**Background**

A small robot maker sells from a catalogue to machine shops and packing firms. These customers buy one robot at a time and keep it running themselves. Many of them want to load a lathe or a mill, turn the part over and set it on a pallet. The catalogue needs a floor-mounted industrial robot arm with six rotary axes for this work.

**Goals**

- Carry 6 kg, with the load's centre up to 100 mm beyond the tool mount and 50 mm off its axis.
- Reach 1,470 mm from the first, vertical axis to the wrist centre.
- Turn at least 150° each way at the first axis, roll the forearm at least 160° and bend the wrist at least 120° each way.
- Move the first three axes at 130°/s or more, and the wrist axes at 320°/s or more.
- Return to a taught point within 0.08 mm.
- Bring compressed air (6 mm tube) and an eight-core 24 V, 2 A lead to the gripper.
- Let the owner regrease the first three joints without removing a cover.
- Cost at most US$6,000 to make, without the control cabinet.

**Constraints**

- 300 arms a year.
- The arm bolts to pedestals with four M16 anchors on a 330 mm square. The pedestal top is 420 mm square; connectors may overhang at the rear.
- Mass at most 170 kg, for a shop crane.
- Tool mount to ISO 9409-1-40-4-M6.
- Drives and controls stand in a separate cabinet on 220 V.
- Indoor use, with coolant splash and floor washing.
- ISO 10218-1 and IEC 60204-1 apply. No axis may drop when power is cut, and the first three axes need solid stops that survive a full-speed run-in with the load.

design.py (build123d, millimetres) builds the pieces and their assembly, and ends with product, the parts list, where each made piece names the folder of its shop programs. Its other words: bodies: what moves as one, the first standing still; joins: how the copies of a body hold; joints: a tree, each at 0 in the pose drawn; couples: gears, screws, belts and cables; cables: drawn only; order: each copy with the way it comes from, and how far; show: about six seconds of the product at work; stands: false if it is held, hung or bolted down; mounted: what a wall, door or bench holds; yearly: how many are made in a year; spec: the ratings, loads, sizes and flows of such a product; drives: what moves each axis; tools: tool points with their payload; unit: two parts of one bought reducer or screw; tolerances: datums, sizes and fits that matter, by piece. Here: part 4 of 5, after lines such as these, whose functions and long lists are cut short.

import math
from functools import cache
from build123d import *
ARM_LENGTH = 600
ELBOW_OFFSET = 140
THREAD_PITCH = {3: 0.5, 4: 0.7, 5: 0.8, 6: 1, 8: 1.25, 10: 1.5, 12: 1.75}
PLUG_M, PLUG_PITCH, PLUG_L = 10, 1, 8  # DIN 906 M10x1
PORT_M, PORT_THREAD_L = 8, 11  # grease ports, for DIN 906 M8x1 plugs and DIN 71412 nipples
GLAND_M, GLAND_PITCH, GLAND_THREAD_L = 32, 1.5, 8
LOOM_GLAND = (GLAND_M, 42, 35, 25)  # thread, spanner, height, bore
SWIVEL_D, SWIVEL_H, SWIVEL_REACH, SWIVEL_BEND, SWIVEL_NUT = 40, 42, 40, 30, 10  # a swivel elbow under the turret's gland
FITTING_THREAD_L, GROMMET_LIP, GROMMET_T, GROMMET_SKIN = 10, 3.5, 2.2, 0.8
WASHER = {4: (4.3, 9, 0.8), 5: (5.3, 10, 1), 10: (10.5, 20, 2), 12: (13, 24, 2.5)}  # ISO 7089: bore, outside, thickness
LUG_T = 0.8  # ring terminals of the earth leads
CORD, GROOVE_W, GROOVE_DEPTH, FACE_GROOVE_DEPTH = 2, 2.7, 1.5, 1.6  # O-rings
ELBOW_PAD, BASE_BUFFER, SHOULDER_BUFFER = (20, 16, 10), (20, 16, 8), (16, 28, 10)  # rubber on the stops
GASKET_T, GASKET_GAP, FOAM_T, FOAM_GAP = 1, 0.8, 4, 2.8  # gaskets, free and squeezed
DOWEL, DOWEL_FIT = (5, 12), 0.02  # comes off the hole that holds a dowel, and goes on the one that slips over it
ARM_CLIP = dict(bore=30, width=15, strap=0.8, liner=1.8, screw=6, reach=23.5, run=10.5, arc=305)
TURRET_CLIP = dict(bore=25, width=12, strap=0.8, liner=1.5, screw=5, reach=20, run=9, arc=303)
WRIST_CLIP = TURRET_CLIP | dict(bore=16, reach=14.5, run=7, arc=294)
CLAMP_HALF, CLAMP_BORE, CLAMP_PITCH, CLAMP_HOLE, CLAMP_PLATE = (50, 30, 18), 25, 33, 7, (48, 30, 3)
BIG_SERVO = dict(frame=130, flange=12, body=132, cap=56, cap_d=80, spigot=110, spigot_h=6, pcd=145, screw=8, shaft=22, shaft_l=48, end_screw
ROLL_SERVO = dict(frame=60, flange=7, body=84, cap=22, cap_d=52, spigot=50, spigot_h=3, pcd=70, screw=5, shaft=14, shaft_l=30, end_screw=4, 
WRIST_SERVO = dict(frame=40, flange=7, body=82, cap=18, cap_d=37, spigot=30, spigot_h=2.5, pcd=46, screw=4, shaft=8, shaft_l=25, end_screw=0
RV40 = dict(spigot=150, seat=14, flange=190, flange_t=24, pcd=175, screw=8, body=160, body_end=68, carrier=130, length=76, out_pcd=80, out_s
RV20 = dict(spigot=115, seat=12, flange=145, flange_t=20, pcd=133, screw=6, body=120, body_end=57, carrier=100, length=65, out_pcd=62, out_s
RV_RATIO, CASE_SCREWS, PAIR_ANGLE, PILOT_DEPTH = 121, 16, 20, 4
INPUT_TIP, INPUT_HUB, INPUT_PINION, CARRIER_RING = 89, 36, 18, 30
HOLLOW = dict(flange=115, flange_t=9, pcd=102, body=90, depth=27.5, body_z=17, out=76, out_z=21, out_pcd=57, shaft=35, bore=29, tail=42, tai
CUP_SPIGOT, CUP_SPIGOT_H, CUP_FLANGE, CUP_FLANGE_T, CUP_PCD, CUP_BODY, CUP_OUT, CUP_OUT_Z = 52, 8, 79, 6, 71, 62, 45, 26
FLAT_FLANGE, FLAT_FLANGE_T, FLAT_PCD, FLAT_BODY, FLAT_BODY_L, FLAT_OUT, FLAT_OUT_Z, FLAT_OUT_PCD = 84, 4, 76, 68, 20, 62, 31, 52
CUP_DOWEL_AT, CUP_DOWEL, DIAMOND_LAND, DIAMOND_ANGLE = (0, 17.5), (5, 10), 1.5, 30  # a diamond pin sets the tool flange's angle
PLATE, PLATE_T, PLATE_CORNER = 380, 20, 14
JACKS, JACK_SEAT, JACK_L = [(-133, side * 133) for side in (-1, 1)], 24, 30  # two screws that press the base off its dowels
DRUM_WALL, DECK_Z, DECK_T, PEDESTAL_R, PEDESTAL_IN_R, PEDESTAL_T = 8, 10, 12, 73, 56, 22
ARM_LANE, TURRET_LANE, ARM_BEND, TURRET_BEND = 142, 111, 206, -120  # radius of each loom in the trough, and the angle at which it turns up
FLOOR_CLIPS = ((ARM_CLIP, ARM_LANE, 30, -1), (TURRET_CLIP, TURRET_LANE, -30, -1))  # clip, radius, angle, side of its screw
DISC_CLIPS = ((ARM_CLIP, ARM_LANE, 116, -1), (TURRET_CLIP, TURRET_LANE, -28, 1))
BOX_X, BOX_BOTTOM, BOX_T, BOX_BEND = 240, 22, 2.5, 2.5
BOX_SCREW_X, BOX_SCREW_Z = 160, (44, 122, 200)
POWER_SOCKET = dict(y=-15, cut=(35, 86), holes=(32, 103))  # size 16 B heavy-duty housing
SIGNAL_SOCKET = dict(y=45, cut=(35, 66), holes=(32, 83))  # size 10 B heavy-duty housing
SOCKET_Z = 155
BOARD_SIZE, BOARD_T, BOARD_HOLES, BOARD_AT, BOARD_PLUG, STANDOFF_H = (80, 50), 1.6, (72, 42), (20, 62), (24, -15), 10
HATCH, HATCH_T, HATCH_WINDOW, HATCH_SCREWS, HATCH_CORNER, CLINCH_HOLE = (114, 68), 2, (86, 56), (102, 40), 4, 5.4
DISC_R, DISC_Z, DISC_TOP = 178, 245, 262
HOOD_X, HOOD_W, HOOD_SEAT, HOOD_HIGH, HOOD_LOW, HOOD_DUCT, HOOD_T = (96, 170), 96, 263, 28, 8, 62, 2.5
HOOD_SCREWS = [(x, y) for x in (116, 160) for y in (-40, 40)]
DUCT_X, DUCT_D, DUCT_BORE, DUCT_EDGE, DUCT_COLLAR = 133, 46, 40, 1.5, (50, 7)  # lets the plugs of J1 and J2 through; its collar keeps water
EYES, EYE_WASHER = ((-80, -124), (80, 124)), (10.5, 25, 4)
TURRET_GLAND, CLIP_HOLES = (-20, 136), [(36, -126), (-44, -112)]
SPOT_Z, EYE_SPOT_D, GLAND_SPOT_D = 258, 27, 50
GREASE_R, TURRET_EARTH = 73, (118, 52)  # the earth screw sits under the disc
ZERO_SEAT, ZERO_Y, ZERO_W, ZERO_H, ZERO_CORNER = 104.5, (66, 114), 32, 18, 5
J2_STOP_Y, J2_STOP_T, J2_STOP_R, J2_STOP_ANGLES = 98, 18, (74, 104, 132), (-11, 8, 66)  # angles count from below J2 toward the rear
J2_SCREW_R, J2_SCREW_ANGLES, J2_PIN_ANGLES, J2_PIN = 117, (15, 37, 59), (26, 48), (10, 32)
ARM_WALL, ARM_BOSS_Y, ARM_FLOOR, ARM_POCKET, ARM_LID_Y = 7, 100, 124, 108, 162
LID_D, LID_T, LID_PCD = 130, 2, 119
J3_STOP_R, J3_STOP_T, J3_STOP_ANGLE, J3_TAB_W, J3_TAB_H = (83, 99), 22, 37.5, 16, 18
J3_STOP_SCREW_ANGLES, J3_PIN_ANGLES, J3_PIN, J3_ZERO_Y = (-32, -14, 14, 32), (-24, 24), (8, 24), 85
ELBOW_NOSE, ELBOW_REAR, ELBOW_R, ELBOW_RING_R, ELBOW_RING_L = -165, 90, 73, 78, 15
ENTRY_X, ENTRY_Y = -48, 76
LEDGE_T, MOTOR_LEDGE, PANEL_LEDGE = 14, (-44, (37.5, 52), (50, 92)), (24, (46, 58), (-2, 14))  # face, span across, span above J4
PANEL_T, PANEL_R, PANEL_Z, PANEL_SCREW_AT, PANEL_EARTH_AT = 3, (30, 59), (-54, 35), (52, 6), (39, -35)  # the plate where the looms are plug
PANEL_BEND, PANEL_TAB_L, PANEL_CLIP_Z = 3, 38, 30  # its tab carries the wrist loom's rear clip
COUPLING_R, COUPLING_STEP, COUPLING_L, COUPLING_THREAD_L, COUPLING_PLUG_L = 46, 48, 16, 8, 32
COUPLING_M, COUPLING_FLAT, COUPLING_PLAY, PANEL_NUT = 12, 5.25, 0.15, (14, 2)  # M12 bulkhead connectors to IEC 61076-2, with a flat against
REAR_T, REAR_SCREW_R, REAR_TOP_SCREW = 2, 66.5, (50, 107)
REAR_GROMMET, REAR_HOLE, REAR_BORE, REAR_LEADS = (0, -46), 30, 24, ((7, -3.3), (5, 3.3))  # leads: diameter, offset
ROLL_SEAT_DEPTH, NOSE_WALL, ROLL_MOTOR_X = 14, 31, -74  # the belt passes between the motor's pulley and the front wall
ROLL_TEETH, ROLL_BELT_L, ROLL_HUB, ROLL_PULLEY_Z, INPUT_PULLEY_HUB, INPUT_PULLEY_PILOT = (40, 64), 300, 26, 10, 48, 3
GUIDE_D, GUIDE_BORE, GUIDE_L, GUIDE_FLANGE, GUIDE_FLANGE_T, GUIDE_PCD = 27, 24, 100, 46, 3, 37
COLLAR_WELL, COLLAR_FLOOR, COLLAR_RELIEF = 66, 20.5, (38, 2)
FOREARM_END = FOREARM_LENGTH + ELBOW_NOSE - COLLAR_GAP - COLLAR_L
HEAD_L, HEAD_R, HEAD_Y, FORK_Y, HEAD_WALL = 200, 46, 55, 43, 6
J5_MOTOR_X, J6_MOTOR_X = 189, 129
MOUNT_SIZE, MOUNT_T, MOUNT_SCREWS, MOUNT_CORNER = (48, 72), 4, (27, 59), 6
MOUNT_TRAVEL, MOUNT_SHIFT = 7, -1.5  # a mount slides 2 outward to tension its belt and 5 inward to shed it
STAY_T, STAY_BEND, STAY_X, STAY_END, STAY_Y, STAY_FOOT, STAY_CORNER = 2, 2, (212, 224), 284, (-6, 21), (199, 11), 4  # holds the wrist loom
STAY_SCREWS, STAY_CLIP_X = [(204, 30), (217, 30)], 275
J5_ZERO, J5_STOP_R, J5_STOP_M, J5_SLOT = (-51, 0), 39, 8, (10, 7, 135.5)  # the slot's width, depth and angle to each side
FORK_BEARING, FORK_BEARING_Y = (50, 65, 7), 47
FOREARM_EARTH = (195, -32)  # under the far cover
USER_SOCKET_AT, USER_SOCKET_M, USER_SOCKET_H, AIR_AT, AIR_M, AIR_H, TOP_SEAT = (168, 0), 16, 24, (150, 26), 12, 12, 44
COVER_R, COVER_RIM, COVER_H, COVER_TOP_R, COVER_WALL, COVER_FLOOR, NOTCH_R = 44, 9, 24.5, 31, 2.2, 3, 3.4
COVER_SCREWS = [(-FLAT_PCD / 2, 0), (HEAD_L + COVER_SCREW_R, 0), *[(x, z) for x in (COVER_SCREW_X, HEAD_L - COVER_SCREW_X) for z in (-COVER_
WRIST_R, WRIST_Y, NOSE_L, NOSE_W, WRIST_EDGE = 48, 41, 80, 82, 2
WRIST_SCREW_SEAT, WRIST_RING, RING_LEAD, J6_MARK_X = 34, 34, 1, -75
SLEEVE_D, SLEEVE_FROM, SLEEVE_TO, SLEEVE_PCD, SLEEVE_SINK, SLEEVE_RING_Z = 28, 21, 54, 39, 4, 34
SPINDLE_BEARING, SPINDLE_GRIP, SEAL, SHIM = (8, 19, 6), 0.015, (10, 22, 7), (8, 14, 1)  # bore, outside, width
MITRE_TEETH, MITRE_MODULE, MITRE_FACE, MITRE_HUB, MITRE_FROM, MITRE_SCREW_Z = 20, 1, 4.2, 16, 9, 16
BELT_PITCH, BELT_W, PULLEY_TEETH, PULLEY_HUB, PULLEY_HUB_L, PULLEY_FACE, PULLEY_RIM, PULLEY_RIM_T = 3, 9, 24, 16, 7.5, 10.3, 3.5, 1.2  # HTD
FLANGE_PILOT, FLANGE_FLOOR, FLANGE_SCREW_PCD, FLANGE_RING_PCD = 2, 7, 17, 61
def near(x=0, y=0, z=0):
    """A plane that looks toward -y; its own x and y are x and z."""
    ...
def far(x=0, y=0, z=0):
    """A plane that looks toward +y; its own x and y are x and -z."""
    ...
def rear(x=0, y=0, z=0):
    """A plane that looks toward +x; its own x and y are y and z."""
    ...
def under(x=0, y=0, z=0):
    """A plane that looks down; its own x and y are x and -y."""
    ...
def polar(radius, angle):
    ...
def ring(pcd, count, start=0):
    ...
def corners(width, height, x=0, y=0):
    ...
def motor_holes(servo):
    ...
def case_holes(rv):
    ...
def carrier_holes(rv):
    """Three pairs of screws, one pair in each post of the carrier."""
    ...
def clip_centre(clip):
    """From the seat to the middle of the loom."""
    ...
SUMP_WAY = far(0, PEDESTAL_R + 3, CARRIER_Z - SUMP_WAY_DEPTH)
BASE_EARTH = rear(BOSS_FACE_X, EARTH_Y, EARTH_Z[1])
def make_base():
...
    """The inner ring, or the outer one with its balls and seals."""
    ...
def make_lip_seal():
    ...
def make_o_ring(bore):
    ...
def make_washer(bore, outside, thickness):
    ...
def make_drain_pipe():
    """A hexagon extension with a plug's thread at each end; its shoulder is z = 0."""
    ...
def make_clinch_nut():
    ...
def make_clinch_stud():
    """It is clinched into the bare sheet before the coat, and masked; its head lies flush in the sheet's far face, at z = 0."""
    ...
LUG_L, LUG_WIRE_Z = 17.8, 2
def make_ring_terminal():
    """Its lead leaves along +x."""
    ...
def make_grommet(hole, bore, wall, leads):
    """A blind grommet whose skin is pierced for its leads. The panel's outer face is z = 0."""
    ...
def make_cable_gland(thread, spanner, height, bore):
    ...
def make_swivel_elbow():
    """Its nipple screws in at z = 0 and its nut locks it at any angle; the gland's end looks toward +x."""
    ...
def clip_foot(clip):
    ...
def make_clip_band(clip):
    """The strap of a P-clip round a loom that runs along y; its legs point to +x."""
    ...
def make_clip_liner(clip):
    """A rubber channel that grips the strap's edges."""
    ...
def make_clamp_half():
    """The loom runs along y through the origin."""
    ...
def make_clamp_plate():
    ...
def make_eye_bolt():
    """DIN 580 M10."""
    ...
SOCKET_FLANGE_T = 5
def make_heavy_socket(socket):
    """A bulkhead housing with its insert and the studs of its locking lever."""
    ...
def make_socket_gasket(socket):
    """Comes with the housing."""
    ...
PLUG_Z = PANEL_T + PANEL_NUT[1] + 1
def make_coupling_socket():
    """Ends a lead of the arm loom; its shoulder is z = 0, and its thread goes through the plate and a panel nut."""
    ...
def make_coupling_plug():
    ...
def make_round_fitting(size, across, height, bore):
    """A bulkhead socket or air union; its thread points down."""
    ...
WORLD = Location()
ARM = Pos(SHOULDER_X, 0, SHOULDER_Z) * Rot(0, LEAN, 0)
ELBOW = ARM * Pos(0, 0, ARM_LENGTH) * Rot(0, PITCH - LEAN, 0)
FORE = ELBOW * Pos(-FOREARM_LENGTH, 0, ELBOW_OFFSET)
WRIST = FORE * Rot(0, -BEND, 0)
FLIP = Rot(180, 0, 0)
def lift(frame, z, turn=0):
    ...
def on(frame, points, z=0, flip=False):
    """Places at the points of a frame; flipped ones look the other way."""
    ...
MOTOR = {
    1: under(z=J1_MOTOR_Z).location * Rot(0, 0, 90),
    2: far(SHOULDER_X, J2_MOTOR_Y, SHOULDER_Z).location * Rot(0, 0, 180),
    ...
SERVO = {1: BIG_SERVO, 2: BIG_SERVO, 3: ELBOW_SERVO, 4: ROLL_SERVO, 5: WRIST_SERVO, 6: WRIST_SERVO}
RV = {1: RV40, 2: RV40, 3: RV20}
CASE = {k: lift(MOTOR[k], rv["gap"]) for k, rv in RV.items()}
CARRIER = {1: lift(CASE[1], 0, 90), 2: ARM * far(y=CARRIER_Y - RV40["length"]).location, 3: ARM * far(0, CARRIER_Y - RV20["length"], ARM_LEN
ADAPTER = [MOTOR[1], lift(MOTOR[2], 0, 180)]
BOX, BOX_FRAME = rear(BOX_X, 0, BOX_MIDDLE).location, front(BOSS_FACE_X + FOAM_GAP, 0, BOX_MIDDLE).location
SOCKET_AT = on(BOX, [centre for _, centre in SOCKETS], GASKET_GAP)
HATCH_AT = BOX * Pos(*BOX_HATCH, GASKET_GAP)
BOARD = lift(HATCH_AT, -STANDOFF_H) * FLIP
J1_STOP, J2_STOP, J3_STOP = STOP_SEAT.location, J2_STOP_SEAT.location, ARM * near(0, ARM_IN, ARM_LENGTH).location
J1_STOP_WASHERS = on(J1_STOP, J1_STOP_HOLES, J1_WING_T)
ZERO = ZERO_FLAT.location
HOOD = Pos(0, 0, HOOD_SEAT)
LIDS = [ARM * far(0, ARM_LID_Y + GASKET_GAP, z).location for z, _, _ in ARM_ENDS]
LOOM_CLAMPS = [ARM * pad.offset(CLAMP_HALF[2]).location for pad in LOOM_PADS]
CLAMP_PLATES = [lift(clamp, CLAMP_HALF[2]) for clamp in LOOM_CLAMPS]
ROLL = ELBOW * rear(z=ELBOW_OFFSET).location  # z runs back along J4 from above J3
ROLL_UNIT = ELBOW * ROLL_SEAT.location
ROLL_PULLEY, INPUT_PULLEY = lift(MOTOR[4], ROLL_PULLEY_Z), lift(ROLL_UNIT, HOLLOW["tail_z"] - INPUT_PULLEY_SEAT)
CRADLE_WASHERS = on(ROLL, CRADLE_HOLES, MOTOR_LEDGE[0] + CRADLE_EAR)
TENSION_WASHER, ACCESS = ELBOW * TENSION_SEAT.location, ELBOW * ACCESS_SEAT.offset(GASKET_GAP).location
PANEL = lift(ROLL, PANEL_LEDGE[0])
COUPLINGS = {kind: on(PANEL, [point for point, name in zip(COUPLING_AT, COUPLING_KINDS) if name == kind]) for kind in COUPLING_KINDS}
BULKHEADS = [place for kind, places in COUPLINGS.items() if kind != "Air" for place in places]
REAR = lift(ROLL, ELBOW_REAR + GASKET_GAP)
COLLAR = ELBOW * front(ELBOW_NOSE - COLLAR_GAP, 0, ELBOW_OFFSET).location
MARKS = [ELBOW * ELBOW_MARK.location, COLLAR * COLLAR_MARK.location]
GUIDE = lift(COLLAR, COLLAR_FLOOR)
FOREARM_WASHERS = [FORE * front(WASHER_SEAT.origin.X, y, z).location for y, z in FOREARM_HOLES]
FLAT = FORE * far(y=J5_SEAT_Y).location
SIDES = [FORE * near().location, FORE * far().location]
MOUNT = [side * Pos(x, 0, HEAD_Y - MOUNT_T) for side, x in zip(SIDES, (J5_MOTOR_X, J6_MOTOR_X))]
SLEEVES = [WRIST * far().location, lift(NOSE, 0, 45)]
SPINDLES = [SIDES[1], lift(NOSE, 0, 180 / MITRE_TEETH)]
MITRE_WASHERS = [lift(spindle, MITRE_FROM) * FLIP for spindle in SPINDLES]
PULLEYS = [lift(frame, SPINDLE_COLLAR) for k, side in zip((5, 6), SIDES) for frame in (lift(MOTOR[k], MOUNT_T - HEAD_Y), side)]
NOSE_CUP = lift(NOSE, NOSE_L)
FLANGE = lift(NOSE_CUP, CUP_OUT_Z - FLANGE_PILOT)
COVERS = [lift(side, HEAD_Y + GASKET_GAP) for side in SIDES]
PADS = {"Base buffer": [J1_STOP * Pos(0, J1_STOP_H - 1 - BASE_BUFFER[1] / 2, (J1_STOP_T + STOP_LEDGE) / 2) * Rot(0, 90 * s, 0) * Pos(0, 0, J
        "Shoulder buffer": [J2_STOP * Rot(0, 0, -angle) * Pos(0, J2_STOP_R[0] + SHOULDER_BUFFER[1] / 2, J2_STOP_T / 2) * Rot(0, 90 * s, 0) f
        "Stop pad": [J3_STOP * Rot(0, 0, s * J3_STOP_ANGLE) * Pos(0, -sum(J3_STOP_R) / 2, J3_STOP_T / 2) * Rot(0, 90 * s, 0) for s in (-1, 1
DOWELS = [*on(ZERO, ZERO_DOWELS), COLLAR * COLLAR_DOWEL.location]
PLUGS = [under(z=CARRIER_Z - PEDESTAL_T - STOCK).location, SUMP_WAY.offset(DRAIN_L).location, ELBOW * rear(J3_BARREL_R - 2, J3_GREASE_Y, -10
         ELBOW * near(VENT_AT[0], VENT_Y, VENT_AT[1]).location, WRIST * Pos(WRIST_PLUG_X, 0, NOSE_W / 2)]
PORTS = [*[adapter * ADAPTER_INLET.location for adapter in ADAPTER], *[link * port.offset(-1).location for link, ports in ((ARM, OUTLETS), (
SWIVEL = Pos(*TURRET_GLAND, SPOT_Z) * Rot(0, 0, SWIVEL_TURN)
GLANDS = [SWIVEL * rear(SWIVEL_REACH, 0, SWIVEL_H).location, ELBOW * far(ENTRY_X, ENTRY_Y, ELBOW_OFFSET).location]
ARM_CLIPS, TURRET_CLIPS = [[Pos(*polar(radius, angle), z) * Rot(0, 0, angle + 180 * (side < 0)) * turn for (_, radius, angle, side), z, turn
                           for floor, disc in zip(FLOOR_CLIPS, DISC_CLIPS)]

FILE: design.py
WRIST_CLIPS = [FORE * Pos(STAY_CLIP_X, 0, STAY_Z + STAY_T) * Rot(0, 0, 90), PANEL * far(0, PANEL_TAB_Y, PANEL_CLIP_Z).location]
EARTHS = [BOX * Pos(*BOX_EARTH, -BOX_T) * FLIP, BASE_EARTH.location * Rot(0, 0, -90), ARM * ARM_EARTH.location * Rot(0, 0, 90),
          under(*TURRET_EARTH, DISC_Z).location * Rot(0, 0, 90), *[PANEL * Pos(*point, PANEL_T) * Rot(0, 0, turn) for point, turn in zip(PANEL_EARTHS[::-1], (125, 55))], SIDES[1] * Pos(*FOREARM_EARTH, HEAD_Y) * Rot(0, 0, 80)]
LUGS = [lift(place, WASHER[5][2]) for place in EARTHS]
HUB_WASHERS = {k: on(CARRIER[k], carrier_holes(RV[k]), RV[k]["length"] + ARM_FLOOR - CARRIER_Y) for k in (2, 3)}
AIR = [BOX * Pos(*BOX_AIR_HOLE), lift(COUPLINGS["Air"][0], PANEL_T), FORE * Pos(*AIR_AT, TOP_SEAT)]
USER_SOCKET = FORE * Pos(*USER_SOCKET_AT, TOP_SEAT)
SPINDLE_BEARINGS = [lift(s, z) for s in SLEEVES for z in (SLEEVE_FROM, SLEEVE_SEATS[1])]


def clip_screws(places, clip):
    return [place * Pos(clip["reach"], 0, clip_foot(clip)) for place in places]


# Screws by their work: standard, size, length, places. Those in the joints and stops are of class 10.9 or better, on 300 HV washers, and are set with thread locker.
SCREWS = {
    "Jacking screw": ("ISO4762", 10, JACK_L, on(WORLD, JACKS, JACK_L)),
    "Arm clip screw": ("ISO4762", 6, 10, clip_screws(ARM_CLIPS, ARM_CLIP)),
    "Clamp screw": ("ISO4762", 5, 10, clip_screws(TURRET_CLIPS, TURRET_CLIP) + clip_screws(WRIST_CLIPS, WRIST_CLIP)),
    "Base stop screw": ("ISO4762", 10, 30, [lift(washer, WASHER[10][2]) for washer in J1_STOP_WASHERS]),
    "Box screw": ("ISO7380", 5, 10, [plane(BOX_SCREW_X, side * BOX_W / 2, z).location for side, plane in ((-1, near), (1, far)) for z in BOX_SCREW_Z]),
    "Socket screw": ("ISO4762", 4, 12, on(BOX, BOX_SOCKET_HOLES, GASKET_GAP + SOCKET_FLANGE_T)),
    "Hatch screw": ("ISO7380", 4, 8, on(HATCH_AT, corners(*HATCH_SCREWS), HATCH_T)),
    "Board screw": ("ISO4762", 3, 6, on(HATCH_AT, corners(*BOARD_HOLES), HATCH_T) + on(BOARD, corners(*BOARD_HOLES), BOARD_T)),
    "Earth screw": ("ISO4762", 5, 10, [lift(lug, LUG_T) for lug in LUGS[1:]]),
    "Case screw": ("ISO4762", 8, 60, [p for k in (1, 2) for p in on(CASE[k], case_holes(RV40), RV40["seat"] + RV40["flange_t"])]),
    "Shoulder stop screw": ("ISO4762", 10, 25, on(J2_STOP, J2_STOP_HOLES, J2_STOP_T - J2_STOP_SINK[1])),
    "Carrier screw": ("ISO4762", 12, 35, on(CARRIER[1], carrier_holes(RV40), RV40["length"] + PEDESTAL_T) + [lift(washer, WASHER[12][2]) for washer in HUB_WASHERS[2]]),
    "Elbow case screw": ("ISO4762", 6, 30, on(CASE[3], case_holes(RV20), RV20["seat"] + RV20["flange_t"])),
    "Elbow carrier screw": ("ISO4762", 10, 35, [lift(washer, WASHER[10][2]) for washer in HUB_WASHERS[3]]),
    "Motor screw": ("ISO4762", 8, 25, [p for k in RV for p in on(MOTOR[k], motor_holes(BIG_SERVO), -BIG_SERVO["flange"], True)]),
    "Input gear screw": ("ISO4762", 6, 55, [lift(MOTOR[k], INPUT_TIP) for k in RV]),
    "Hood screw": ("ISO7380", 4, 10, on(HOOD, HOOD_SCREWS, HOOD_T)),
    "Zero block screw": ("ISO4762", 5, 16, on(ZERO, ZERO_HOLES, ZERO_H - ZERO_SINK[1])),
    "Elbow stop screw": ("ISO4762", 6, 16, on(J3_STOP, J3_STOP_HOLES, J3_STOP_T - J3_STOP_SINK[1])),
    "Hub cover screw": ("ISO7380", 4, 10, [p for lid in LIDS for p in on(lid, LID_HOLES, LID_T)]),
    "Loom clamp screw": ("ISO4762", 6, 50, [p for plate in CLAMP_PLATES for p in on(plate, CLAMP_HOLES, CLAMP_PLATE[2])]),
    "Roll reducer screw": ("ISO4762", 4, 20, on(ROLL_UNIT, ROLL_HOLES, HOLLOW["flange_t"])),
    "Input pulley screw": ("ISO4762", 3, 30, on(INPUT_PULLEY, TAIL_HOLES, 0, True)),
    "Roll motor screw": ("ISO4762", 5, 16, on(MOTOR[4], motor_holes(ROLL_SERVO), -ROLL_SERVO["flange"], True)),
    "Cradle screw": ("ISO4762", 5, 20, [lift(washer, WASHER[5][2]) for washer in CRADLE_WASHERS]),
    "Tension screw": ("ISO7380", 4, 30, [lift(TENSION_WASHER, WASHER[4][2])]),
    "Access cover screw": ("ISO7380", 4, 10, on(ACCESS, ACCESS_HOLES, REAR_T)),
    "Coupling plate screw": ("ISO4762", 5, 16, on(PANEL, PANEL_HOLES, PANEL_T)),
    "Elbow cover screw": ("ISO4762", 4, 10, on(REAR, REAR_HOLES, REAR_T)),
    "Collar screw": ("ISO4762", 4, 20, on(COLLAR, OUTPUT_HOLES, COLLAR_FLOOR)),
    "Guide screw": ("ISO4762", 3, 10, on(GUIDE, GUIDE_HOLES, GUIDE_FLANGE_T)),
    "Forearm screw": ("ISO4762", 5, 20, [lift(washer, WASHER[5][2]) for washer in FOREARM_WASHERS]),
    "Stay screw": ("ISO4762", 4, 10, on(SIDES[1], STAY_SCREWS, HEAD_Y + STAY_T)),
    "Bend reducer screw": ("ISO4762", 3, 12, on(FLAT, J5_HOLES[1:], -FLAT_FLANGE_T, True)),
    "Wrist screw": ("ISO4762", 5, 60, on(SLEEVES[0], WRIST_SCREWS, WRIST_SCREW_SEAT)),
    "Wrist stop screw": ("ISO4762", J5_STOP_M, 20, on(SIDES[1], [(J5_STOP_R, 0)], HEAD_Y)),
    "Sleeve screw": ("ISO4762", 3, 16, [p for s in SLEEVES for p in on(s, SLEEVE_HOLES, SLEEVE_TO - SLEEVE_SINK)]),
    "Mitre screw": ("ISO7380", 5, 10, [lift(washer, WASHER[5][2]) for washer in MITRE_WASHERS]),
    "Flange generator screw": ("ISO4762", 3, 12, [lift(NOSE_CUP, 1)]),
    "Cup screw": ("ISO4762", 4, 14, on(NOSE_CUP, CUP_HOLES, CUP_FLANGE_T)),
    "Flange screw": ("ISO4762", 4, 12, on(FLANGE, FLANGE_SCREWS, FLANGE_FLOOR)),
    "Wrist motor screw": ("ISO4762", 4, 10, [p for m in MOUNT for p in on(m, MOUNT_MOTOR_HOLES, MOUNT_T)]),
    "Mount screw": ("ISO4762", 4, 12, [p for m in MOUNT for p in on(m, corners(*MOUNT_SCREWS, MOUNT_SHIFT), MOUNT_T)]),
    "Cover nose screw": ("ISO4762", 3, 16, on(COVERS[0], COVER_SCREWS[:1], COVER_FLOOR)),
    "Cover screw": ("ISO4762", 3, 10, on(COVERS[0], COVER_SCREWS[1:], COVER_FLOOR) + on(COVERS[1], COVER_SCREWS, COVER_FLOOR)),
}
SET_SCREW_L = 4
SET_SCREWS = [*[lift(pulley, PULLEY_SCREW_Z, turn) * rear(r + SET_SCREW_L).location for pulley in PULLEYS for turn, r in ((0, SPINDLE_FLAT_X), (90, SPINDLE_D / 2))],
              *[spindle * rear(SPINDLE_FLAT_X + SET_SCREW_L, 0, MITRE_SCREW_Z).location for spindle in SPINDLES],
              *[lift(ROLL_PULLEY, PULLEY_SCREW_Z, turn) * rear(ROLL_SERVO["shaft"] / 2 + SET_SCREW_L).location for turn in set_screw_turns(ROLL_SERVO)]]
RING_IN_GROOVE = FACE_GROOVE_DEPTH - CORD / 2
O_RINGS = {  # bore, places
    "Motor O-ring": (BIG_SERVO["spigot"], [lift(MOTOR[k], RING_IN_GROOVE) for k in RV]),
    "Case O-ring": (RV40["spigot"] - 3, [lift(CASE[k], RV40["seat"] / 2) for k in (1, 2)]),
    "Carrier O-ring": (CARRIER_RING, [lift(CASE[k], rv["length"] - RING_IN_GROOVE) for k, rv in RV.items()]),
    "Elbow case O-ring": (RV20["spigot"] - 3, [lift(CASE[3], RV20["seat"] / 2)]),
    "Wrist O-ring": (WRIST_RING, [lift(SLEEVES[0], J5_OUTPUT_Y + RING_IN_GROOVE)]),
    "Sleeve O-ring": (SLEEVE_D - 3, [lift(sleeve, SLEEVE_RING_Z) for sleeve in SLEEVES]),
    "Cup O-ring": (CUP_SPIGOT - 3, [lift(NOSE_CUP, -CUP_SPIGOT_H / 2)]),
}


def at(places, piece):
    return [place * piece for place in places]


def screws(name):
    standard, size, length, places = SCREWS[name]
    return at(places, (make_cap_screw if standard == "ISO4762" else make_button_screw)(size, length))


def o_rings(name):
    bore, places = O_RINGS[name]
    return at(places, make_o_ring(bore))


def beneath(places):
    """Where the gaskets of those covers lie."""
    return [lift(place, -GASKET_GAP) for place in places]


def motors(make, *axes):
    return at([MOTOR[k] for k in axes], make(SERVO[axes[0]]))


if __name__ == "__main__":
    assembly = Compound(children=[
        WORLD * make_base(),  # Base-1
        WORLD * make_turret(),  # Turret-1
        ARM * make_lower_arm(),  # Lower arm-1
        ELBOW * make_elbow_housing(),  # Elbow housing-1
        FORE * make_forearm(),  # Forearm-1
        WRIST * make_wrist_body(),  # Wrist body-1
        FLANGE * make_tool_flange(),  # Tool flange-1
        BOX * make_connector_box(),  # Connector box-1
        BOX_FRAME * make_box_frame(),  # Box frame-1
        BOX_FRAME * make_box_gasket(),  # Box gasket-1
        HATCH_AT * make_battery_hatch(),  # Battery hatch-1
        *at(beneath([HATCH_AT]), make_hatch_gasket()),  # Hatch gasket
        BOARD * make_battery_board(),  # Battery board-1
        HOOD * make_cable_hood(),  # Cable hood-1
        HOOD * Pos(DUCT_X, 0) * make_duct_collar(),  # Duct collar-1
        J1_STOP * make_base_stop(),  # Base stop-1
        J2_STOP * make_shoulder_stop(),  # Shoulder stop-1
        ZERO * make_zero_block(),  # Zero block-1
        J3_STOP * make_elbow_stop(),  # Elbow stop-1
        *at(PADS["Base buffer"], make_stop_pad(*BASE_BUFFER)),  # Base buffer
        *at(PADS["Shoulder buffer"], make_stop_pad(*SHOULDER_BUFFER)),  # Shoulder buffer
        *at(PADS["Stop pad"], make_stop_pad(*ELBOW_PAD)),  # Stop pad
        *at(ADAPTER, make_motor_adapter()),  # Motor adapter
        *at(LIDS, make_hub_cover()),  # Hub cover
        *at(beneath(LIDS), make_hub_gasket()),  # Hub gasket
        REAR * make_elbow_cover(),  # Elbow cover-1
        *at(beneath([REAR]), make_elbow_gasket()),  # Elbow gasket
        ACCESS * make_access_cover(),  # Access cover-1
        *at(beneath([ACCESS]), make_access_gasket()),  # Access gasket
        MOTOR[4] * make_motor_cradle(),  # Motor cradle-1
        PANEL * make_coupling_plate(),  # Coupling plate-1
        COLLAR * make_roll_collar(),  # Roll collar-1
        *at(MARKS, make_zero_mark()),  # Zero mark
        GUIDE * make_guide_tube(),  # Guide tube-1
        FORE * make_loom_stay(),  # Loom stay-1
        *at(MOUNT, make_motor_mount()),  # Motor mount
        *at(SLEEVES, make_spindle_sleeve()),  # Spindle sleeve
        *at(SPINDLES, make_wrist_spindle()),  # Wrist spindle
        *at([lift(sleeve, SLEEVE_SEATS[0]) for sleeve in SLEEVES], make_spindle_spacer()),  # Spindle spacer
        *at(COVERS, make_belt_cover()),  # Belt cover
        *at(beneath(COVERS), make_belt_gasket()),  # Belt gasket
        *motors(make_servo_frame, 1, 2),  # Main motor frame
        *motors(make_servo_stator, 1, 2),  # Main motor stator
        *motors(make_servo_brake, 1, 2),  # Main motor brake
        *motors(make_servo_bearings, 1, 2),  # Main motor bearings
        *motors(make_servo_encoder, 1, 2),  # Main motor encoder
        *motors(make_servo_rotor, 1, 2),  # Main motor rotor
        *motors(make_servo_frame, 3),  # Elbow motor frame
        *motors(make_servo_stator, 3),  # Elbow motor stator
        *motors(make_servo_brake, 3),  # Elbow motor brake
        *motors(make_servo_bearings, 3),  # Elbow motor bearings
        *motors(make_servo_encoder, 3),  # Elbow motor encoder
        *motors(make_servo_rotor, 3),  # Elbow motor rotor
        *motors(make_servo_frame, 4),  # Roll motor frame
        *motors(make_servo_stator, 4),  # Roll motor stator
        *motors(make_servo_brake, 4),  # Roll motor brake
        *motors(make_servo_bearings, 4),  # Roll motor bearings
        *motors(make_servo_encoder, 4),  # Roll motor encoder
        *motors(make_servo_rotor, 4),  # Roll motor rotor
        *motors(make_servo_frame, 5, 6),  # Wrist motor frame
        *motors(make_servo_stator, 5, 6),  # Wrist motor stator
        *motors(make_servo_brake, 5, 6),  # Wrist motor brake
        *motors(make_servo_bearings, 5, 6),  # Wrist motor bearings
        *motors(make_servo_encoder, 5, 6),  # Wrist motor encoder
        *motors(make_servo_rotor, 5, 6),  # Wrist motor rotor
        *at([CASE[1], CASE[2]], make_rv_case(RV40)),  # Main reducer case
        *at([CARRIER[1], CARRIER[2]], make_rv_carrier(RV40)),  # Main reducer carrier
        *at([CARRIER[1], CARRIER[2]], make_rv_gear_train(RV40)),  # Main reducer gear train
        *at([CARRIER[1], CARRIER[2]], make_rv_bearings(RV40)),  # Main reducer bearings
        *at([MOTOR[1], MOTOR[2]], make_input_gear()),  # Main reducer input gear
        CASE[3] * make_rv_case(RV20),  # Elbow reducer case-1
        CARRIER[3] * make_rv_carrier(RV20),  # Elbow reducer carrier-1
        CARRIER[3] * make_rv_gear_train(RV20),  # Elbow reducer gear train-1
        CARRIER[3] * make_rv_bearings(RV20),  # Elbow reducer bearings-1
        MOTOR[3] * make_input_gear(),  # Elbow reducer input gear-1
        ROLL_UNIT * make_hollow_housing(),  # Roll reducer housing-1
        ROLL_UNIT * make_hollow_output(),  # Roll reducer flexspline-1
        ROLL_UNIT * make_hollow_input(),  # Roll reducer wave generator-1
        FLAT * make_flat_housing(),  # Bend reducer housing-1
        lift(SLEEVES[0], J5_SEAT_Y) * make_flat_output(),  # Bend reducer flexspline-1
        FLAT * make_flat_input(),  # Bend reducer wave generator-1
        NOSE_CUP * make_cup_housing(),  # Flange reducer housing-1
        NOSE_CUP * make_cup_output(),  # Flange reducer flexspline-1
        lift(SPINDLES[1], NOSE_L) * make_flange_wave_generator(),  # Flange reducer wave generator-1
        ROLL_PULLEY * make_pulley(ROLL_TEETH[0], ROLL_HUB, ROLL_SERVO),  # Roll pulley-1
        INPUT_PULLEY * make_input_pulley(),  # Input pulley-1
        *at(PULLEYS, make_pulley(PULLEY_TEETH, PULLEY_HUB, WRIST_SERVO)),  # Pulley
        lift(ROLL_PULLEY, BELT_Z, -90) * make_belt(ROLL_CENTRES, ROLL_TEETH),  # Roll belt-1
        lift(PULLEYS[1], BELT_Z) * make_belt(J5_MOTOR_X),  # Bend belt-1
        lift(PULLEYS[3], BELT_Z) * make_belt(J6_MOTOR_X),  # Flange belt-1
        *at(SPINDLES, make_mitre_gear()),  # Mitre gear
        *at([lift(spindle, SLEEVE_FROM - SHIM[2]) for spindle in SPINDLES], make_washer(*SHIM)),  # Mitre shim

        *at(MITRE_WASHERS, make_washer(*WASHER[5])),  # Mitre washer
        lift(SIDES[1], FORK_BEARING_Y) * make_bearing_ring(FORK_BEARING, False),  # Fork bearing inner ring-1
        lift(SIDES[1], FORK_BEARING_Y) * make_bearing_ring(FORK_BEARING, True),  # Fork bearing outer ring-1
        *at(SPINDLE_BEARINGS, make_bearing_ring(SPINDLE_BEARING, False)),  # Spindle bearing inner ring
        *at(SPINDLE_BEARINGS, make_bearing_ring(SPINDLE_BEARING, True)),  # Spindle bearing outer ring
        *at([lift(sleeve, SLEEVE_TO) * FLIP for sleeve in SLEEVES], make_lip_seal()),  # Lip seal
        *at([lift(place, -DOWEL[1] / 2) for place in DOWELS], make_dowel(*DOWEL)),  # Dowel
        *at(on(J2_STOP, J2_PIN_HOLES, J2_STOP_T - J2_PIN[1]), make_dowel(*J2_PIN)),  # Stop pin
        *at(on(J3_STOP, J3_PIN_HOLES, -J3_PIN[1] / 2), make_dowel(*J3_PIN)),  # Elbow stop pin
        FLANGE * FLANGE_DOWEL.offset(-CUP_DOWEL[1] / 2).location * make_diamond_pin(*CUP_DOWEL),  # Flange dowel-1
        *at(HUB_WASHERS[2], make_washer(*WASHER[12])),  # Carrier washer
        *at(HUB_WASHERS[3], make_washer(*WASHER[10])),  # Elbow carrier washer
        *at(CRADLE_WASHERS, make_washer(*WASHER[5])),  # Cradle washer
        TENSION_WASHER * make_washer(*WASHER[4]),  # Tension washer-1
        *at(FOREARM_WASHERS, make_washer(*WASHER[5])),  # Forearm washer
        *at(J1_STOP_WASHERS, make_washer(*WASHER[10])),  # Base stop washer
        *at(on(WORLD, JACKS, PLATE_T), make_nut(10, 16, 5)),  # Jacking nut
        SUMP_WAY.location * make_drain_pipe(),  # Drain pipe-1
        *at(PLUGS, make_socket_plug(PLUG_M, PLUG_L, 5)),  # Grease plug
        *at(PORTS, make_socket_plug(PORT_M, PLUG_L, 4)),  # Port plug
        *at(SET_SCREWS, make_socket_plug(4, SET_SCREW_L, 2)),  # Set screw
        *at(on(WORLD, EYES, SPOT_Z), make_washer(*EYE_WASHER)),  # Eye washer
        *at(on(WORLD, EYES, SPOT_Z + EYE_WASHER[2]), make_eye_bolt()),  # Lifting eye
        SWIVEL * make_swivel_elbow(),  # Swivel elbow-1
        *at(GLANDS, make_cable_gland(*LOOM_GLAND)),  # Loom gland
        *at(ARM_CLIPS, make_clip_band(ARM_CLIP)),  # Arm clip band
        *at(ARM_CLIPS, make_clip_liner(ARM_CLIP)),  # Arm clip liner
        *at(TURRET_CLIPS, make_clip_band(TURRET_CLIP)),  # Turret clip band
        *at(TURRET_CLIPS, make_clip_liner(TURRET_CLIP)),  # Turret clip liner
        *at(WRIST_CLIPS, make_clip_band(WRIST_CLIP)),  # Wrist clip band
        *at(WRIST_CLIPS, make_clip_liner(WRIST_CLIP)),  # Wrist clip liner
        *at([clip * Pos(WRIST_CLIP["reach"], 0, -wall) * FLIP for clip, wall in zip(WRIST_CLIPS, (STAY_T, PANEL_T))], make_nut(5, 8, 4.7)),  # Clip nut
        *at([clamp * turn for turn in (FLIP, WORLD) for clamp in LOOM_CLAMPS], make_clamp_half()),  # Loom clamp half
        *at(CLAMP_PLATES, make_clamp_plate()),  # Loom clamp plate
        REAR * Pos(*REAR_GROMMET, REAR_T) * make_grommet(REAR_HOLE, REAR_BORE, REAR_T, REAR_LEADS),  # Elbow grommet-1
        SOCKET_AT[0] * make_heavy_socket(POWER_SOCKET),  # Power socket-1
        *at(beneath(SOCKET_AT[:1]), make_socket_gasket(POWER_SOCKET)),  # Power socket gasket
        SOCKET_AT[1] * make_heavy_socket(SIGNAL_SOCKET),  # Signal socket-1
        *at(beneath(SOCKET_AT[1:]), make_socket_gasket(SIGNAL_SOCKET)),  # Signal socket gasket
        *at(on(BOX, BOX_SOCKET_HOLES + BOX_HATCH_HOLES, -BOX_T, True), make_clinch_nut()),  # Box nut
        *at(on(HATCH_AT, corners(*BOARD_HOLES), 0, True), make_nut(3, 5.5, STANDOFF_H)),  # Stand-off
        *at(COUPLINGS["Wrist power"], make_coupling_socket()),  # Wrist power socket
        *at(COUPLINGS["Wrist power"], make_coupling_plug()),  # Wrist power plug
        *at(COUPLINGS["Encoder"], make_coupling_socket()),  # Encoder socket
        *at(COUPLINGS["Encoder"], make_coupling_plug()),  # Encoder plug
        *at(COUPLINGS["Tool lead"], make_coupling_socket()),  # Tool lead socket
        *at(COUPLINGS["Tool lead"], make_coupling_plug()),  # Tool lead plug
        *at([lift(place, PANEL_T) for place in BULKHEADS], make_nut(COUPLING_M, *PANEL_NUT)),  # Panel nut
        *at(EARTHS, make_washer(*WASHER[5])),  # Earth washer
        *at(LUGS, make_ring_terminal()),  # Earth terminal
        lift(EARTHS[0], -BOX_T) * make_clinch_stud(),  # Earth stud-1
        lift(LUGS[0], LUG_T) * make_nut(5, 8, 4.7),  # Earth nut-1
        USER_SOCKET * make_round_fitting(USER_SOCKET_M, 19, USER_SOCKET_H, 9),  # Tool socket-1
        *at(AIR, make_round_fitting(AIR_M, 15, AIR_H, 6)),  # Air union
        *at([lift(union, -wall) * FLIP for union, wall in zip(AIR, (BOX_T, PANEL_T))], make_nut(AIR_M, 18, 6)),  # Air union nut
        *o_rings("Motor O-ring"),  # Motor O-ring
        *o_rings("Case O-ring"),  # Case O-ring
        *o_rings("Carrier O-ring"),  # Carrier O-ring
        *o_rings("Elbow case O-ring"),  # Elbow case O-ring
        *o_rings("Wrist O-ring"),  # Wrist O-ring
        *o_rings("Sleeve O-ring"),  # Sleeve O-ring
        *o_rings("Cup O-ring"),  # Cup O-ring
        *screws("Jacking screw"),  # Jacking screw
        *screws("Arm clip screw"),  # Arm clip screw
        *screws("Clamp screw"),  # Clamp screw
        *screws("Base stop screw"),  # Base stop screw
        *screws("Box screw"),  # Box screw
        *screws("Socket screw"),  # Socket screw
        *screws("Hatch screw"),  # Hatch screw
        *screws("Board screw"),  # Board screw
        *screws("Earth screw"),  # Earth screw
        *screws("Case screw"),  # Case screw
        *screws("Shoulder stop screw"),  # Shoulder stop screw
        *screws("Carrier screw"),  # Carrier screw
        *screws("Elbow case screw"),  # Elbow case screw
        *screws("Elbow carrier screw"),  # Elbow carrier screw
        *screws("Motor screw"),  # Motor screw
        *screws("Input gear screw"),  # Input gear screw
        *screws("Hood screw"),  # Hood screw
        *screws("Zero block screw"),  # Zero block screw
        *screws("Elbow stop screw"),  # Elbow stop screw
        *screws("Hub cover screw"),  # Hub cover screw
        *screws("Loom clamp screw"),  # Loom clamp screw
        *screws("Roll reducer screw"),  # Roll reducer screw
        *screws("Input pulley screw"),  # Input pulley screw
        *screws("Roll motor screw"),  # Roll motor screw
        *screws("Cradle screw"),  # Cradle screw
        *screws("Tension screw"),  # Tension screw
        *screws("Access cover screw"),  # Access cover screw
        *screws("Coupling plate screw"),  # Coupling plate screw
        *screws("Elbow cover screw"),  # Elbow cover screw
        *screws("Collar screw"),  # Collar screw
        *screws("Guide screw"),  # Guide screw
        *screws("Forearm screw"),  # Forearm screw
        *screws("Stay screw"),  # Stay screw
        *screws("Bend reducer screw"),  # Bend reducer screw
        *screws("Wrist screw"),  # Wrist screw
        *screws("Wrist stop screw"),  # Wrist stop screw
        *screws("Sleeve screw"),  # Sleeve screw
        *screws("Mitre screw"),  # Mitre screw
        *screws("Flange generator screw"),  # Flange generator screw
        *screws("Cup screw"),  # Cup screw
        *screws("Flange screw"),  # Flange screw
        *screws("Wrist motor screw"),  # Wrist motor screw
        *screws("Mount screw"),  # Mount screw
        *screws("Cover nose screw"),  # Cover nose screw
        *screws("Cover screw"),  # Cover screw
    ])


# ---- The product
def xyz(frame, *point):
    return [round(v, 3) for v in (frame * Pos(*point or (0, 0, 0))).position]


def way(frame, *direction):
    step = (frame * Pos(*Vector(*direction or (0, 0, 1)).normalized())).position - frame.position
    return [round(v, 6) for v in step]


def copies(name, first=1, last=None):
    """Names of a piece's copies: from first to last, or all of a screw's."""
    return [f"{name}-{k}" for k in range(first, (last or (len(SCREWS[name][3]) if name in SCREWS else first)) + 1)]


def threads(points, size, z0, z1, pitch=None, male=False):
    return [{"male": male, "d": size, "pitch": pitch or THREAD_PITCH[size], "from": [x, y, z0], "to": [x, y, z1]} for x, y in points]


def made(name, material, finish, **more):
    return {name: {"folder": name.lower().replace(" ", "_"), "material": material, "finish": finish, **more}}


def bought(name, material, finish, grams, **more):
    return {"bought": name, "material": material, "finish": finish, "grams": grams, **more}


MOTOR_NAME = {1: "Main motor", 2: "Main motor", 3: "Elbow motor", 4: "Roll motor", 5: "Wrist motor", 6: "Wrist motor"}
MOTOR_COPY = {1: 1, 2: 2, 3: 1, 4: 1, 5: 1, 6: 2}
MOTOR_PARTS = {"frame": (0.3, "aluminium", "#2b2b2d paint"), "stator": (0.35, "electrical steel", "copper"), "brake": (0.12, "steel", "blackened steel"),
               "bearings": (0.03, "bearing steel", "bright steel"), "encoder": (0.02, "PBT", "green plastic"), "rotor": (0.18, "steel", "bright steel")}  # share of the mass


def servo_pieces(axis, rating, grams):
    servo, name = SERVO[axis], MOTOR_NAME[axis]
    title = f"AC servo motor {servo['frame']} frame, 220 V {rating}, 24 V holding brake, 17-bit absolute encoder, thermal protector, shaft seal"
    pieces = {f"{name} {part}": bought(title, material, finish, round(share * grams)) for part, (share, material, finish) in MOTOR_PARTS.items()}
    if size := servo["end_screw"]:
        pieces[f"{name} rotor"]["threads"] = threads([(0, 0)], size, servo["shaft_l"], servo["shaft_l"] - 3 * size)
    else:
        pieces[f"{name} frame"]["threads"] = threads(motor_holes(servo), servo["screw"], 0, -servo["flange"])
    return pieces


def rv_pieces(name, rv, rating, grams):
    title = f"cycloidal reducer {rating}, {RV_RATIO} to 1, with input gear and output seal"
    taps = threads(carrier_holes(rv), rv["out_screw"], rv["length"], rv_levels(rv)[1][1] + 1)
    return {f"{name} case": bought(title, "alloy steel", "grey steel", round(0.42 * grams)), f"{name} carrier": bought(title, "alloy steel", "bright steel", round(0.34 * grams), threads=taps),
            f"{name} gear train": bought(title, "bearing steel", "blackened steel", round(0.18 * grams)), f"{name} bearings": bought(title, "bearing steel", "bright steel", round(0.06 * grams)),
            f"{name} input gear": bought(title, "case-hardening steel", "bright steel", 295)}


def wave_pieces(name, title, grams, taps, input_taps=None):
    parts = (("housing", "aluminium", {}), ("flexspline", "bright steel", {"threads": taps}), ("wave generator", "bright steel", {"threads": input_taps} if input_taps else {}))
    return {f"{name} {part}": bought(f"strain wave reducer, {title}", "alloy steel", finish, g, **more) for (part, finish, more), g in zip(parts, grams)}


def bearing_pieces(name, title, grams):
    return {f"{name} {part} ring": bought(title, "bearing steel", "bright steel", round(share * grams, 1)) for part, share in (("inner", 0.35), ("outer", 0.65))}


def side_threads(z, bore, outside, *angles):
    return [{"male": False, "d": 4, "pitch": THREAD_PITCH[4], "from": [*polar(bore / 2, a), z], "to": [*polar(outside / 2, a), z]} for a in angles]


def coupling_pieces(kind, rating, grams):
    ends = [threads([(0, 0)], COUPLING_M, start, PLUG_Z + COUPLING_THREAD_L, 1, male) for start, male in ((0, True), (PLUG_Z, False))]
    return {f"{kind} {part}": bought(f"{title} M{COUPLING_M}, {rating}", "brass", "nickel", grams, threads=taps) for (part, title), taps in zip((("socket", "bulkhead connector"), ("plug", "cable plug")), ends)}


def socket_pieces(name, rating, grams):
    title = f"heavy-duty connector socket {rating}, keyed, bulkhead housing with gasket"
    return {name: bought(title, "aluminium", "grey paint", grams), f"{name} gasket": bought(title, "rubber NBR", "black rubber", 3)}


def clip_pieces(name, clip, band, liner):
    title = f"P-clip {clip['bore']} mm, band {clip['width']} wide, rubber-lined steel, M{clip['screw']}"
    return {f"{name} clip band": bought(title, "steel", "zinc steel", band, flexible=True), f"{name} clip liner": bought(title, "rubber", "black rubber", liner, flexible=True)}


def gland(name, sizes, material, finish, grams):
    return bought(name, material, finish, grams, threads=threads([(0, 0)], sizes[0], 0, -GLAND_THREAD_L, GLAND_PITCH, True))


def motor_fixed(axis):
    return [f"{MOTOR_NAME[axis]} {part}-{MOTOR_COPY[axis]}" for part in MOTOR_PARTS if part != "rotor"]


def rotor(axis):
    return f"{MOTOR_NAME[axis]} rotor-{MOTOR_COPY[axis]}"


def rv_part(axis, part):
    return f"Main reducer {part}-{axis}" if axis < 3 else f"Elbow reducer {part}-1"


def rv_output(axis):
    return [rv_part(axis, part) for part in ("carrier", "gear train", "bearings")]


def both_rings(name, k=1):
    return [f"{name} inner ring-{k}", f"{name} outer ring-{k}"]


def clip_set(name, k=1):
    return [f"{name} clip band-{k}", f"{name} clip liner-{k}"]


def couplings(part):
    return [name for kind, places in COUPLINGS.items() if kind != "Air" for name in copies(f"{kind} {part}", 1, len(places))]


def earth_set(k):
    """The first terminal sits on the box's stud, under a nut; each of the others has a screw."""
    return [f"Earth washer-{k}", f"Earth terminal-{k}", f"Earth screw-{k - 1}" if k > 1 else "Earth nut-1"]


def hinge(name, parent, child, frame, limits=None):
    return {"name": name, "type": "hinge", "on": parent, "moves": child, "at": xyz(frame), "axis": way(frame), **({"range": limits} if limits else {})}


def put(names, frame=None, travel=60, direction=(0, 0, 1), **more):
    """A step of the assembly: the copies come in from that direction of the frame."""
    return {"put": [names] if isinstance(names, str) else names, **({"from": way(frame, *direction), "travel": travel} if frame else {}), **more}


BACK, MITRE_PARTS = (0, 0, -1), ("shim", "gear", "washer", "screw")


def drive_in(name, first=1, last=None):
    _, _, length, places = SCREWS[name]
    return put(copies(name, first, last), places[first - 1], length + 5)


def set_screw(k):
    return put(f"Set screw-{k}", SET_SCREWS[k - 1], 12)


def fit_pulley(k):
    return [put(f"Pulley-{k}", PULLEYS[k - 1], 25), set_screw(2 * k - 1), set_screw(2 * k)]


def earth(k):
    return [put(name, EARTHS[k - 1], 20) for name in earth_set(k)]


def plug(k):
    return put(f"Grease plug-{k}", PLUGS[k - 1], 15)


def port(k):
    return put(f"Port plug-{k}", PORTS[k - 1], 15)


def pads(name):
    return [put(f"{name}-{k}", place, 10) for k, place in enumerate(PADS[name], 1)]


def fit_clips(k, travel):
    """The two looms' clips on the trough's floor (1) or under the turret (2)."""
    return [*[put(clip_set(name, k), ARM_CLIPS[k - 1], travel) for name in ("Arm", "Turret")], drive_in("Arm clip screw", k, k), drive_in("Clamp screw", k, k)]


def fit_reducer(axis):
    """A cycloidal reducer with its O-rings, into its seat."""
    case, k = ("Case", axis) if axis < 3 else ("Elbow case", 1)
    return [{"group": f"J{axis} reducer", "steps": [put([rv_part(axis, "case"), *rv_output(axis)]), put(f"{case} O-ring-{k}", CASE[axis], 20, BACK), put(f"Carrier O-ring-{axis}", CASE[axis], 10)]},
            put(f"@J{axis} reducer", CASE[axis], 130), drive_in(f"{case} screw", CASE_SCREWS * (k - 1) + 1, CASE_SCREWS * k)]


def fit_motor(axis, travel):
    """A main motor with its input gear, into the reducer."""
    return [{"group": f"J{axis} motor", "steps": [put([*motor_fixed(axis), rotor(axis)]), put(f"Motor O-ring-{axis}", MOTOR[axis], 60), put(rv_part(axis, "input gear"), MOTOR[axis], 50), drive_in("Input gear screw", axis, axis)]},
            put(f"@J{axis} motor", MOTOR[axis], travel, BACK), drive_in("Motor screw", 4 * axis - 3, 4 * axis)]


def fit_spindle(k):
    sleeve = SLEEVES[k - 1]
    return [{"group": f"spindle {k}", "steps": [put(f"Spindle sleeve-{k}"), put(both_rings("Spindle bearing", 2 * k - 1), sleeve, 12, BACK), put(f"Spindle spacer-{k}", sleeve, 35), put(both_rings("Spindle bearing", 2 * k), sleeve, 12),
                                                put(f"Wrist spindle-{k}", sleeve, 60), put(f"Lip seal-{k}", sleeve, 35), put(f"Sleeve O-ring-{k}", sleeve, 30, BACK),
                                                *[put(f"Mitre {part}-{k}", sleeve, 20, BACK) for part in MITRE_PARTS], set_screw(8 + k)]},
            put(f"@spindle {k}", sleeve, 90), drive_in("Sleeve screw", 4 * k - 3, 4 * k)]


def fit_belt(name):
    return put(name, in_place="wound")  # a belt is endless: it is slipped over the pulleys, and the motor then slides to tension it


def fit_wrist_motor(axis, belt):
    k = axis - 4
    return [{"group": f"J{axis} motor", "steps": [put([*motor_fixed(axis), rotor(axis)]), put(f"Motor mount-{k}", MOTOR[axis], 35), drive_in("Wrist motor screw", 2 * k - 1, 2 * k),
                                                  *fit_pulley(2 * k - 1)]},
            put(f"@J{axis} motor", MOTOR[axis], 125), drive_in("Mount screw", 4 * k - 3, 4 * k), *fit_pulley(2 * k),
            fit_belt(belt)]


# ---- The harness. A route is a list of (body, point); a lead keeps its slot in the loom along it.
def route(body, frame, *points):
    return [(body, (frame * Pos(*point)).position) for point in points]


def rolling_loop(floor, disc, bend):
    """From its clip on the trough's floor round to the angle bend, up in a half circle, and back to its clip under the turret.
    The half circle rolls half as far as J1 turns."""
    (clip, radius, start, _), (_, _, end, _) = floor, disc
    low, high, sense = DECK_Z + DECK_T + clip_centre(clip), DISC_Z - clip_centre(clip), math.copysign(1, bend)

    def run(first, last, z):
        steps = math.ceil(abs(last - first) / 15)
        return [(*polar(radius, first + (last - first) * k / steps), z) for k in range(steps + 1)]

    turn = [(*polar(radius, bend + sense * math.degrees(u / radius)), (low + high) / 2 + v) for u, v in (polar((high - low) / 2, a) for a in range(-70, 71, 20))]
    return route("base", WORLD, *run(start - 4 * sense, bend, low), *turn[:4]) + route("turret", WORLD, *turn[4:], *run(bend, end - 4 * sense, high))


def lead(diameter, *legs, finish="black rubber"):
    through = []
    for stations, (u, v) in legs:
        side = Vector(0, 1, 0)
        for k, (body, point) in enumerate(stations):
            if (u, v) != ALONE:
                along = (stations[min(k + 1, len(stations) - 1)][1] - stations[max(k - 1, 0)][1]).normalized()
                side = (side - along * side.dot(along)).normalized()
                point = point + side * u + along.cross(side) * v
            through.append([body, [round(c, 1) for c in point]])
    return {"d": diameter, "finish": finish, "through": through}


def socket_pin(socket, k):
    """The k-th lead leaves the back of the power socket (0) or the signal socket (1)."""
    y, z = SOCKETS[socket][0]["y"] + 10 * (k % 2 - 0.5), SOCKET_Z + 12 * (k // 2 - 1.5)
    return route("base", WORLD, (SOCKET_BACK, y, z), (SOCKET_BACK - 8, y, z - 1), (SOCKET_BACK - 22, 0.85 * y, z - 10)), ALONE


def plug_end(axis, kind, body, *before):
    """The last stretch to a motor's power plug (0) or encoder plug (1); points count from that plug, in the motor's frame."""
    return route(body, MOTOR[axis] * Pos(*servo_plugs(SERVO[axis])[kind]), *before), ALONE


def terminal(k, body):
    return route(body, LUGS[k], *[(x, 0, LUG_WIRE_Z) for x in (LUG_L + 4, LUG_L - 3)])


def earth_lead(k, looms, body, frame, *points):
    """From the power socket, with those looms and through those points, to the k-th earth terminal."""
    y, z = POWER_SOCKET["y"] - 12, SOCKET_Z + 32 - 4 * k
    return lead(3, (route("base", WORLD, (SOCKET_BACK, y, z), (SOCKET_BACK - 8, y, z)), ALONE), *looms, (route(body, frame, *points) + terminal(k, body), ALONE), finish=EARTH_COLOUR)


def round_j4(angle, x, radius=COUPLING_R):
    """From the elbow's gland round J4 to that angle, and on toward the rear."""
    turn = [(COUPLING_R, a, x) for a in range(-35, round(angle) + 45, -25)]
    bend = [(radius, angle + 30, x), (radius, angle + 9, x + 7)] if angle < -45 else [(radius + 6, 0.4 * angle, x + 8)]
    return route("elbow", ROLL, *[(*polar(r, a), z) for r, a, z in (*turn, *bend, (radius, angle, x + 28))])


def to_coupling(k):
    """Into the front of the k-th coupling."""
    end = PANEL_T - FITTING_THREAD_L if COUPLING_KINDS[k] == "Air" else -COUPLING_L
    return round_j4(COUPLING_ANGLES[k], ENTRY_X + 5 * (k - 3)) + route("elbow", PANEL, (*COUPLING_AT[k], end)), ALONE


def wrist_run(slot, start):
    """Turns from a point behind the coupling plate into the clip on its tab, and runs along J4's axis to the clip in the forearm. It twists only between the two."""
    u, v = (Vector(slot) - Vector(start)) / 2, Vector(0, 0, math.dist(slot, start) / 2)
    turn = [Vector(*start, PLUG_BACK) + u * (1 - c) + v * s for c, s in (polar(1, a) for a in range(0, 181, 30))]
    return (route("elbow", ROLL, *turn) + route("elbow", PANEL, *[(*slot, z) for z in (PANEL_CLIP_Z, 0)]) + route("elbow", ROLL, *[(*slot, z) for z in (ROLL_MOTOR_X, ELBOW_NOSE)])
            + route("forearm", FORE * Pos(0, *slot), (FOREARM_END - 40, 0, 0), (STAY_CLIP_X + 80, 0, CLIPPED_Z / 2), *[(STAY_CLIP_X + d, 0, CLIPPED_Z) for d in (20, 6, -6)])), ALONE


# Each loom rolls in a steel spring guard in the drum. The arm loom runs outside from gland to gland, in one braided sleeve:
# two clamps hold it on the lower arm's far side, and it crosses J2 and J3 in free loops, which bend on 3.5 diameters or more over both joints' whole ranges.
ALONE, EARTH_COLOUR, SOCKET_BACK = (0, 0), "#9acd32 plastic", BOX_X + GASKET_GAP - 18
PLUG_BACK, CLIPPED_Z = PANEL_LEDGE[0] + PLUG_Z + COUPLING_PLUG_L, STAY_Z + STAY_T + clip_centre(WRIST_CLIP)
ARM_SLOTS, EARTH_SLOTS, TURRET_SLOTS, WRIST_SLOTS = [(3.3, 0), (-3.3, 0), *ring(18, 8, 22.5)], [(0.5, 4.7), (0.5, -4.7)], ring(11, 4, 30), ring(10.8, 6, 120)
ARM_LOOP, TURRET_LOOP = [rolling_loop(*loop) for loop in zip(FLOOR_CLIPS, DISC_CLIPS, (ARM_BEND, TURRET_BEND))]
TURRET_RISE = route("base", WORLD, (186, -12, 104), (174, -14, 80), (152, -16, 60), (127, -24, 45), (109, -38, 38)) + TURRET_LOOP
TURRET_LOOM = TURRET_RISE + route("turret", WORLD, (111, -29, 229))
SHOULDER_LOOP = ((192, 244, -79), (166, 273, -79), (133, 291, -75), (96, 298, -64), (61, 294, -49), (31, 280, -29), (7, 261, -6), (-10, 239, 21), (-20, 217, 52), (-25, 198, 85), (-25, 185, 121))  # from J2
CLAMP_TO_CLAMP = ((-16, 180, 208), (-8, 180, 226), (5, 180, 241))  # from J2
ELBOW_LOOP = ((80, 185, -303), (103, 197, -266), (116, 212, -226), (120, 227, -183), (117, 240, -140), (108, 251, -97), (93, 257, -54), (73, 259, -13),
              (50, 254, 25), (25, 242, 61), (-2, 222, 92), (-26, 193, 116), (-44, 155, 133))  # from J3
SWIVEL_WAY = route("turret", SWIVEL, *[(SWIVEL_BEND - x, 0, SWIVEL_H - SWIVEL_BEND + z) for x, z in (polar(SWIVEL_BEND, angle) for angle in range(0, 91, 15))])
CLAMPED = [route("lower arm", clamp, *[(0, side * CLAMP_HALF[1] / 2, 0) for side in (1, -1)]) for clamp in LOOM_CLAMPS]
SHOULDER_SPAN = route("turret", GLANDS[0], (0, 0, 12), (0, 0, LOOM_GLAND[2])) + route("turret", ARM, *SHOULDER_LOOP[:5]) + route("lower arm", ARM, *SHOULDER_LOOP[5:]) + CLAMPED[0]
ELBOW_SPAN = (route("lower arm", ARM, *CLAMP_TO_CLAMP) + CLAMPED[1] + route("lower arm", lift(ARM, ARM_LENGTH), *ELBOW_LOOP[:8]) + route("elbow", lift(ARM, ARM_LENGTH), *ELBOW_LOOP[8:])
              + route("elbow", GLANDS[1], (0, 0, LOOM_GLAND[2]), (0, 0, 12)))
ARM_RISE = (route("base", WORLD, (188, 14, 104), (176, 15, 80), (157, 22, 61), (141, 39, 47)) + ARM_LOOP
            + route("turret", WORLD, (-38, 135, 229), (-26, 136, 237), (TURRET_GLAND[0] - 0.5, TURRET_GLAND[1], 251)) + SWIVEL_WAY + SHOULDER_SPAN)
ARM_LOOM = ARM_RISE + ELBOW_SPAN + route("elbow", GLANDS[1], (0, 0, -10))
NOTCH_WAYS = [(route("turret", WORLD, (127, 0.6 * y - 13, 234), (138, y - 3, 249), (136, y, 266), (121, y, 279), (99, y, 282)), ALONE) for y in (4, 11, -11, -4)]  # side by side under the hood
TURRET_ENDS = [  # J1 power and encoder, J2 power and encoder
    [(route("turret", WORLD, (80, 12, 294), (74, 22, 325), (74, 38, 362), (82, 37, 388)), ALONE), plug_end(1, 0, "turret", (-12, 0, 0))],
    [(route("turret", WORLD, (82, 26, 290), (72, 42, 325), (70, 50, 400), (62, 42, 442)), ALONE), plug_end(1, 1, "turret", (-24, 0, 4), (-12, 0, 0))],
    *[[(route("turret", WORLD, (83, -24, z), *[(*polar(89, a), z + 12) for a in range(-35, -136, -20)], (-77, -36, z + 14), (-98, -11, z + 20), (-123, -19, z + 24), *out), ALONE), plug_end(2, kind, "turret", *last)]
      for kind, z, out, last in ((0, 288, [(-138, -62, 330), (-158, -102, 356)], [(-12, 0, 0)]), (1, 298, [(-132, -62, 342), (-148, -120, 376)], [(-26, -4, 12), (-12, 0, 0)]))]]
J3_WAY = (*[(x, 0, ELBOW_OFFSET + PANEL_Z[0] - 6) for x in (10, 35)], *[(x, REAR_GROMMET[0], ELBOW_OFFSET + REAR_GROMMET[1]) for x in (80, 100)], (120, -2, 74), (116, -5, 38), (98, -8, -10), (76, -14, -56))
J3_ENDS = [plug_end(3, 0, "elbow", (-42, 10, 44), (-28, 2, 12), (-12, 0, 0)), plug_end(3, 1, "elbow", (-56, -10, 90), (-42, -8, 40), (-28, -2, 10), (-12, 0, 0))]
J4_ENDS = [[(route("elbow", ELBOW, *way), ALONE), plug_end(4, kind, "elbow", (-14, 0, 0), (-7, 0, 0))] for kind, way in enumerate((((-44, 47, 151), (-32, 32, 169)), ((-36, 48, 146), (-15, 39, 158), (-2, 27, 171))))]
WRIST_ENDS = {  # by coupling
    0: [plug_end(5, 0, "forearm", (0, -18, 0), (0, -4, 0))],
    1: [(route("forearm", FORE, (248, -5, -2), (228, -6, 20), (205, -6, 28), (176, -6, 25), (162, -6, 16)), ALONE), plug_end(6, 0, "forearm", (-7, 0, 0))],
    4: [(route("forearm", FORE, (250, 8, -11)), ALONE), plug_end(5, 1, "forearm", (-2, -18, -3), (0, -4, 0))],
    5: [(route("forearm", FORE, (248, -3, -4), (228, -14, 16), (205, -20, 27), (176, -20, 25), (162, -20, 16)), ALONE), plug_end(6, 1, "forearm", (-7, 0, 0))],
    **{k: [(route("forearm", FORE, (250, y / 4 + 3, 2), (228, y / 2 + 3, 21), (x + 36, y + 1, 26), (x + 18, y, 22), (x + 5, y, 25), (x, y, TOP_SEAT - FITTING_THREAD_L)), ALONE)] for k, (x, y) in ((3, USER_SOCKET_AT), (2, AIR_AT))}}
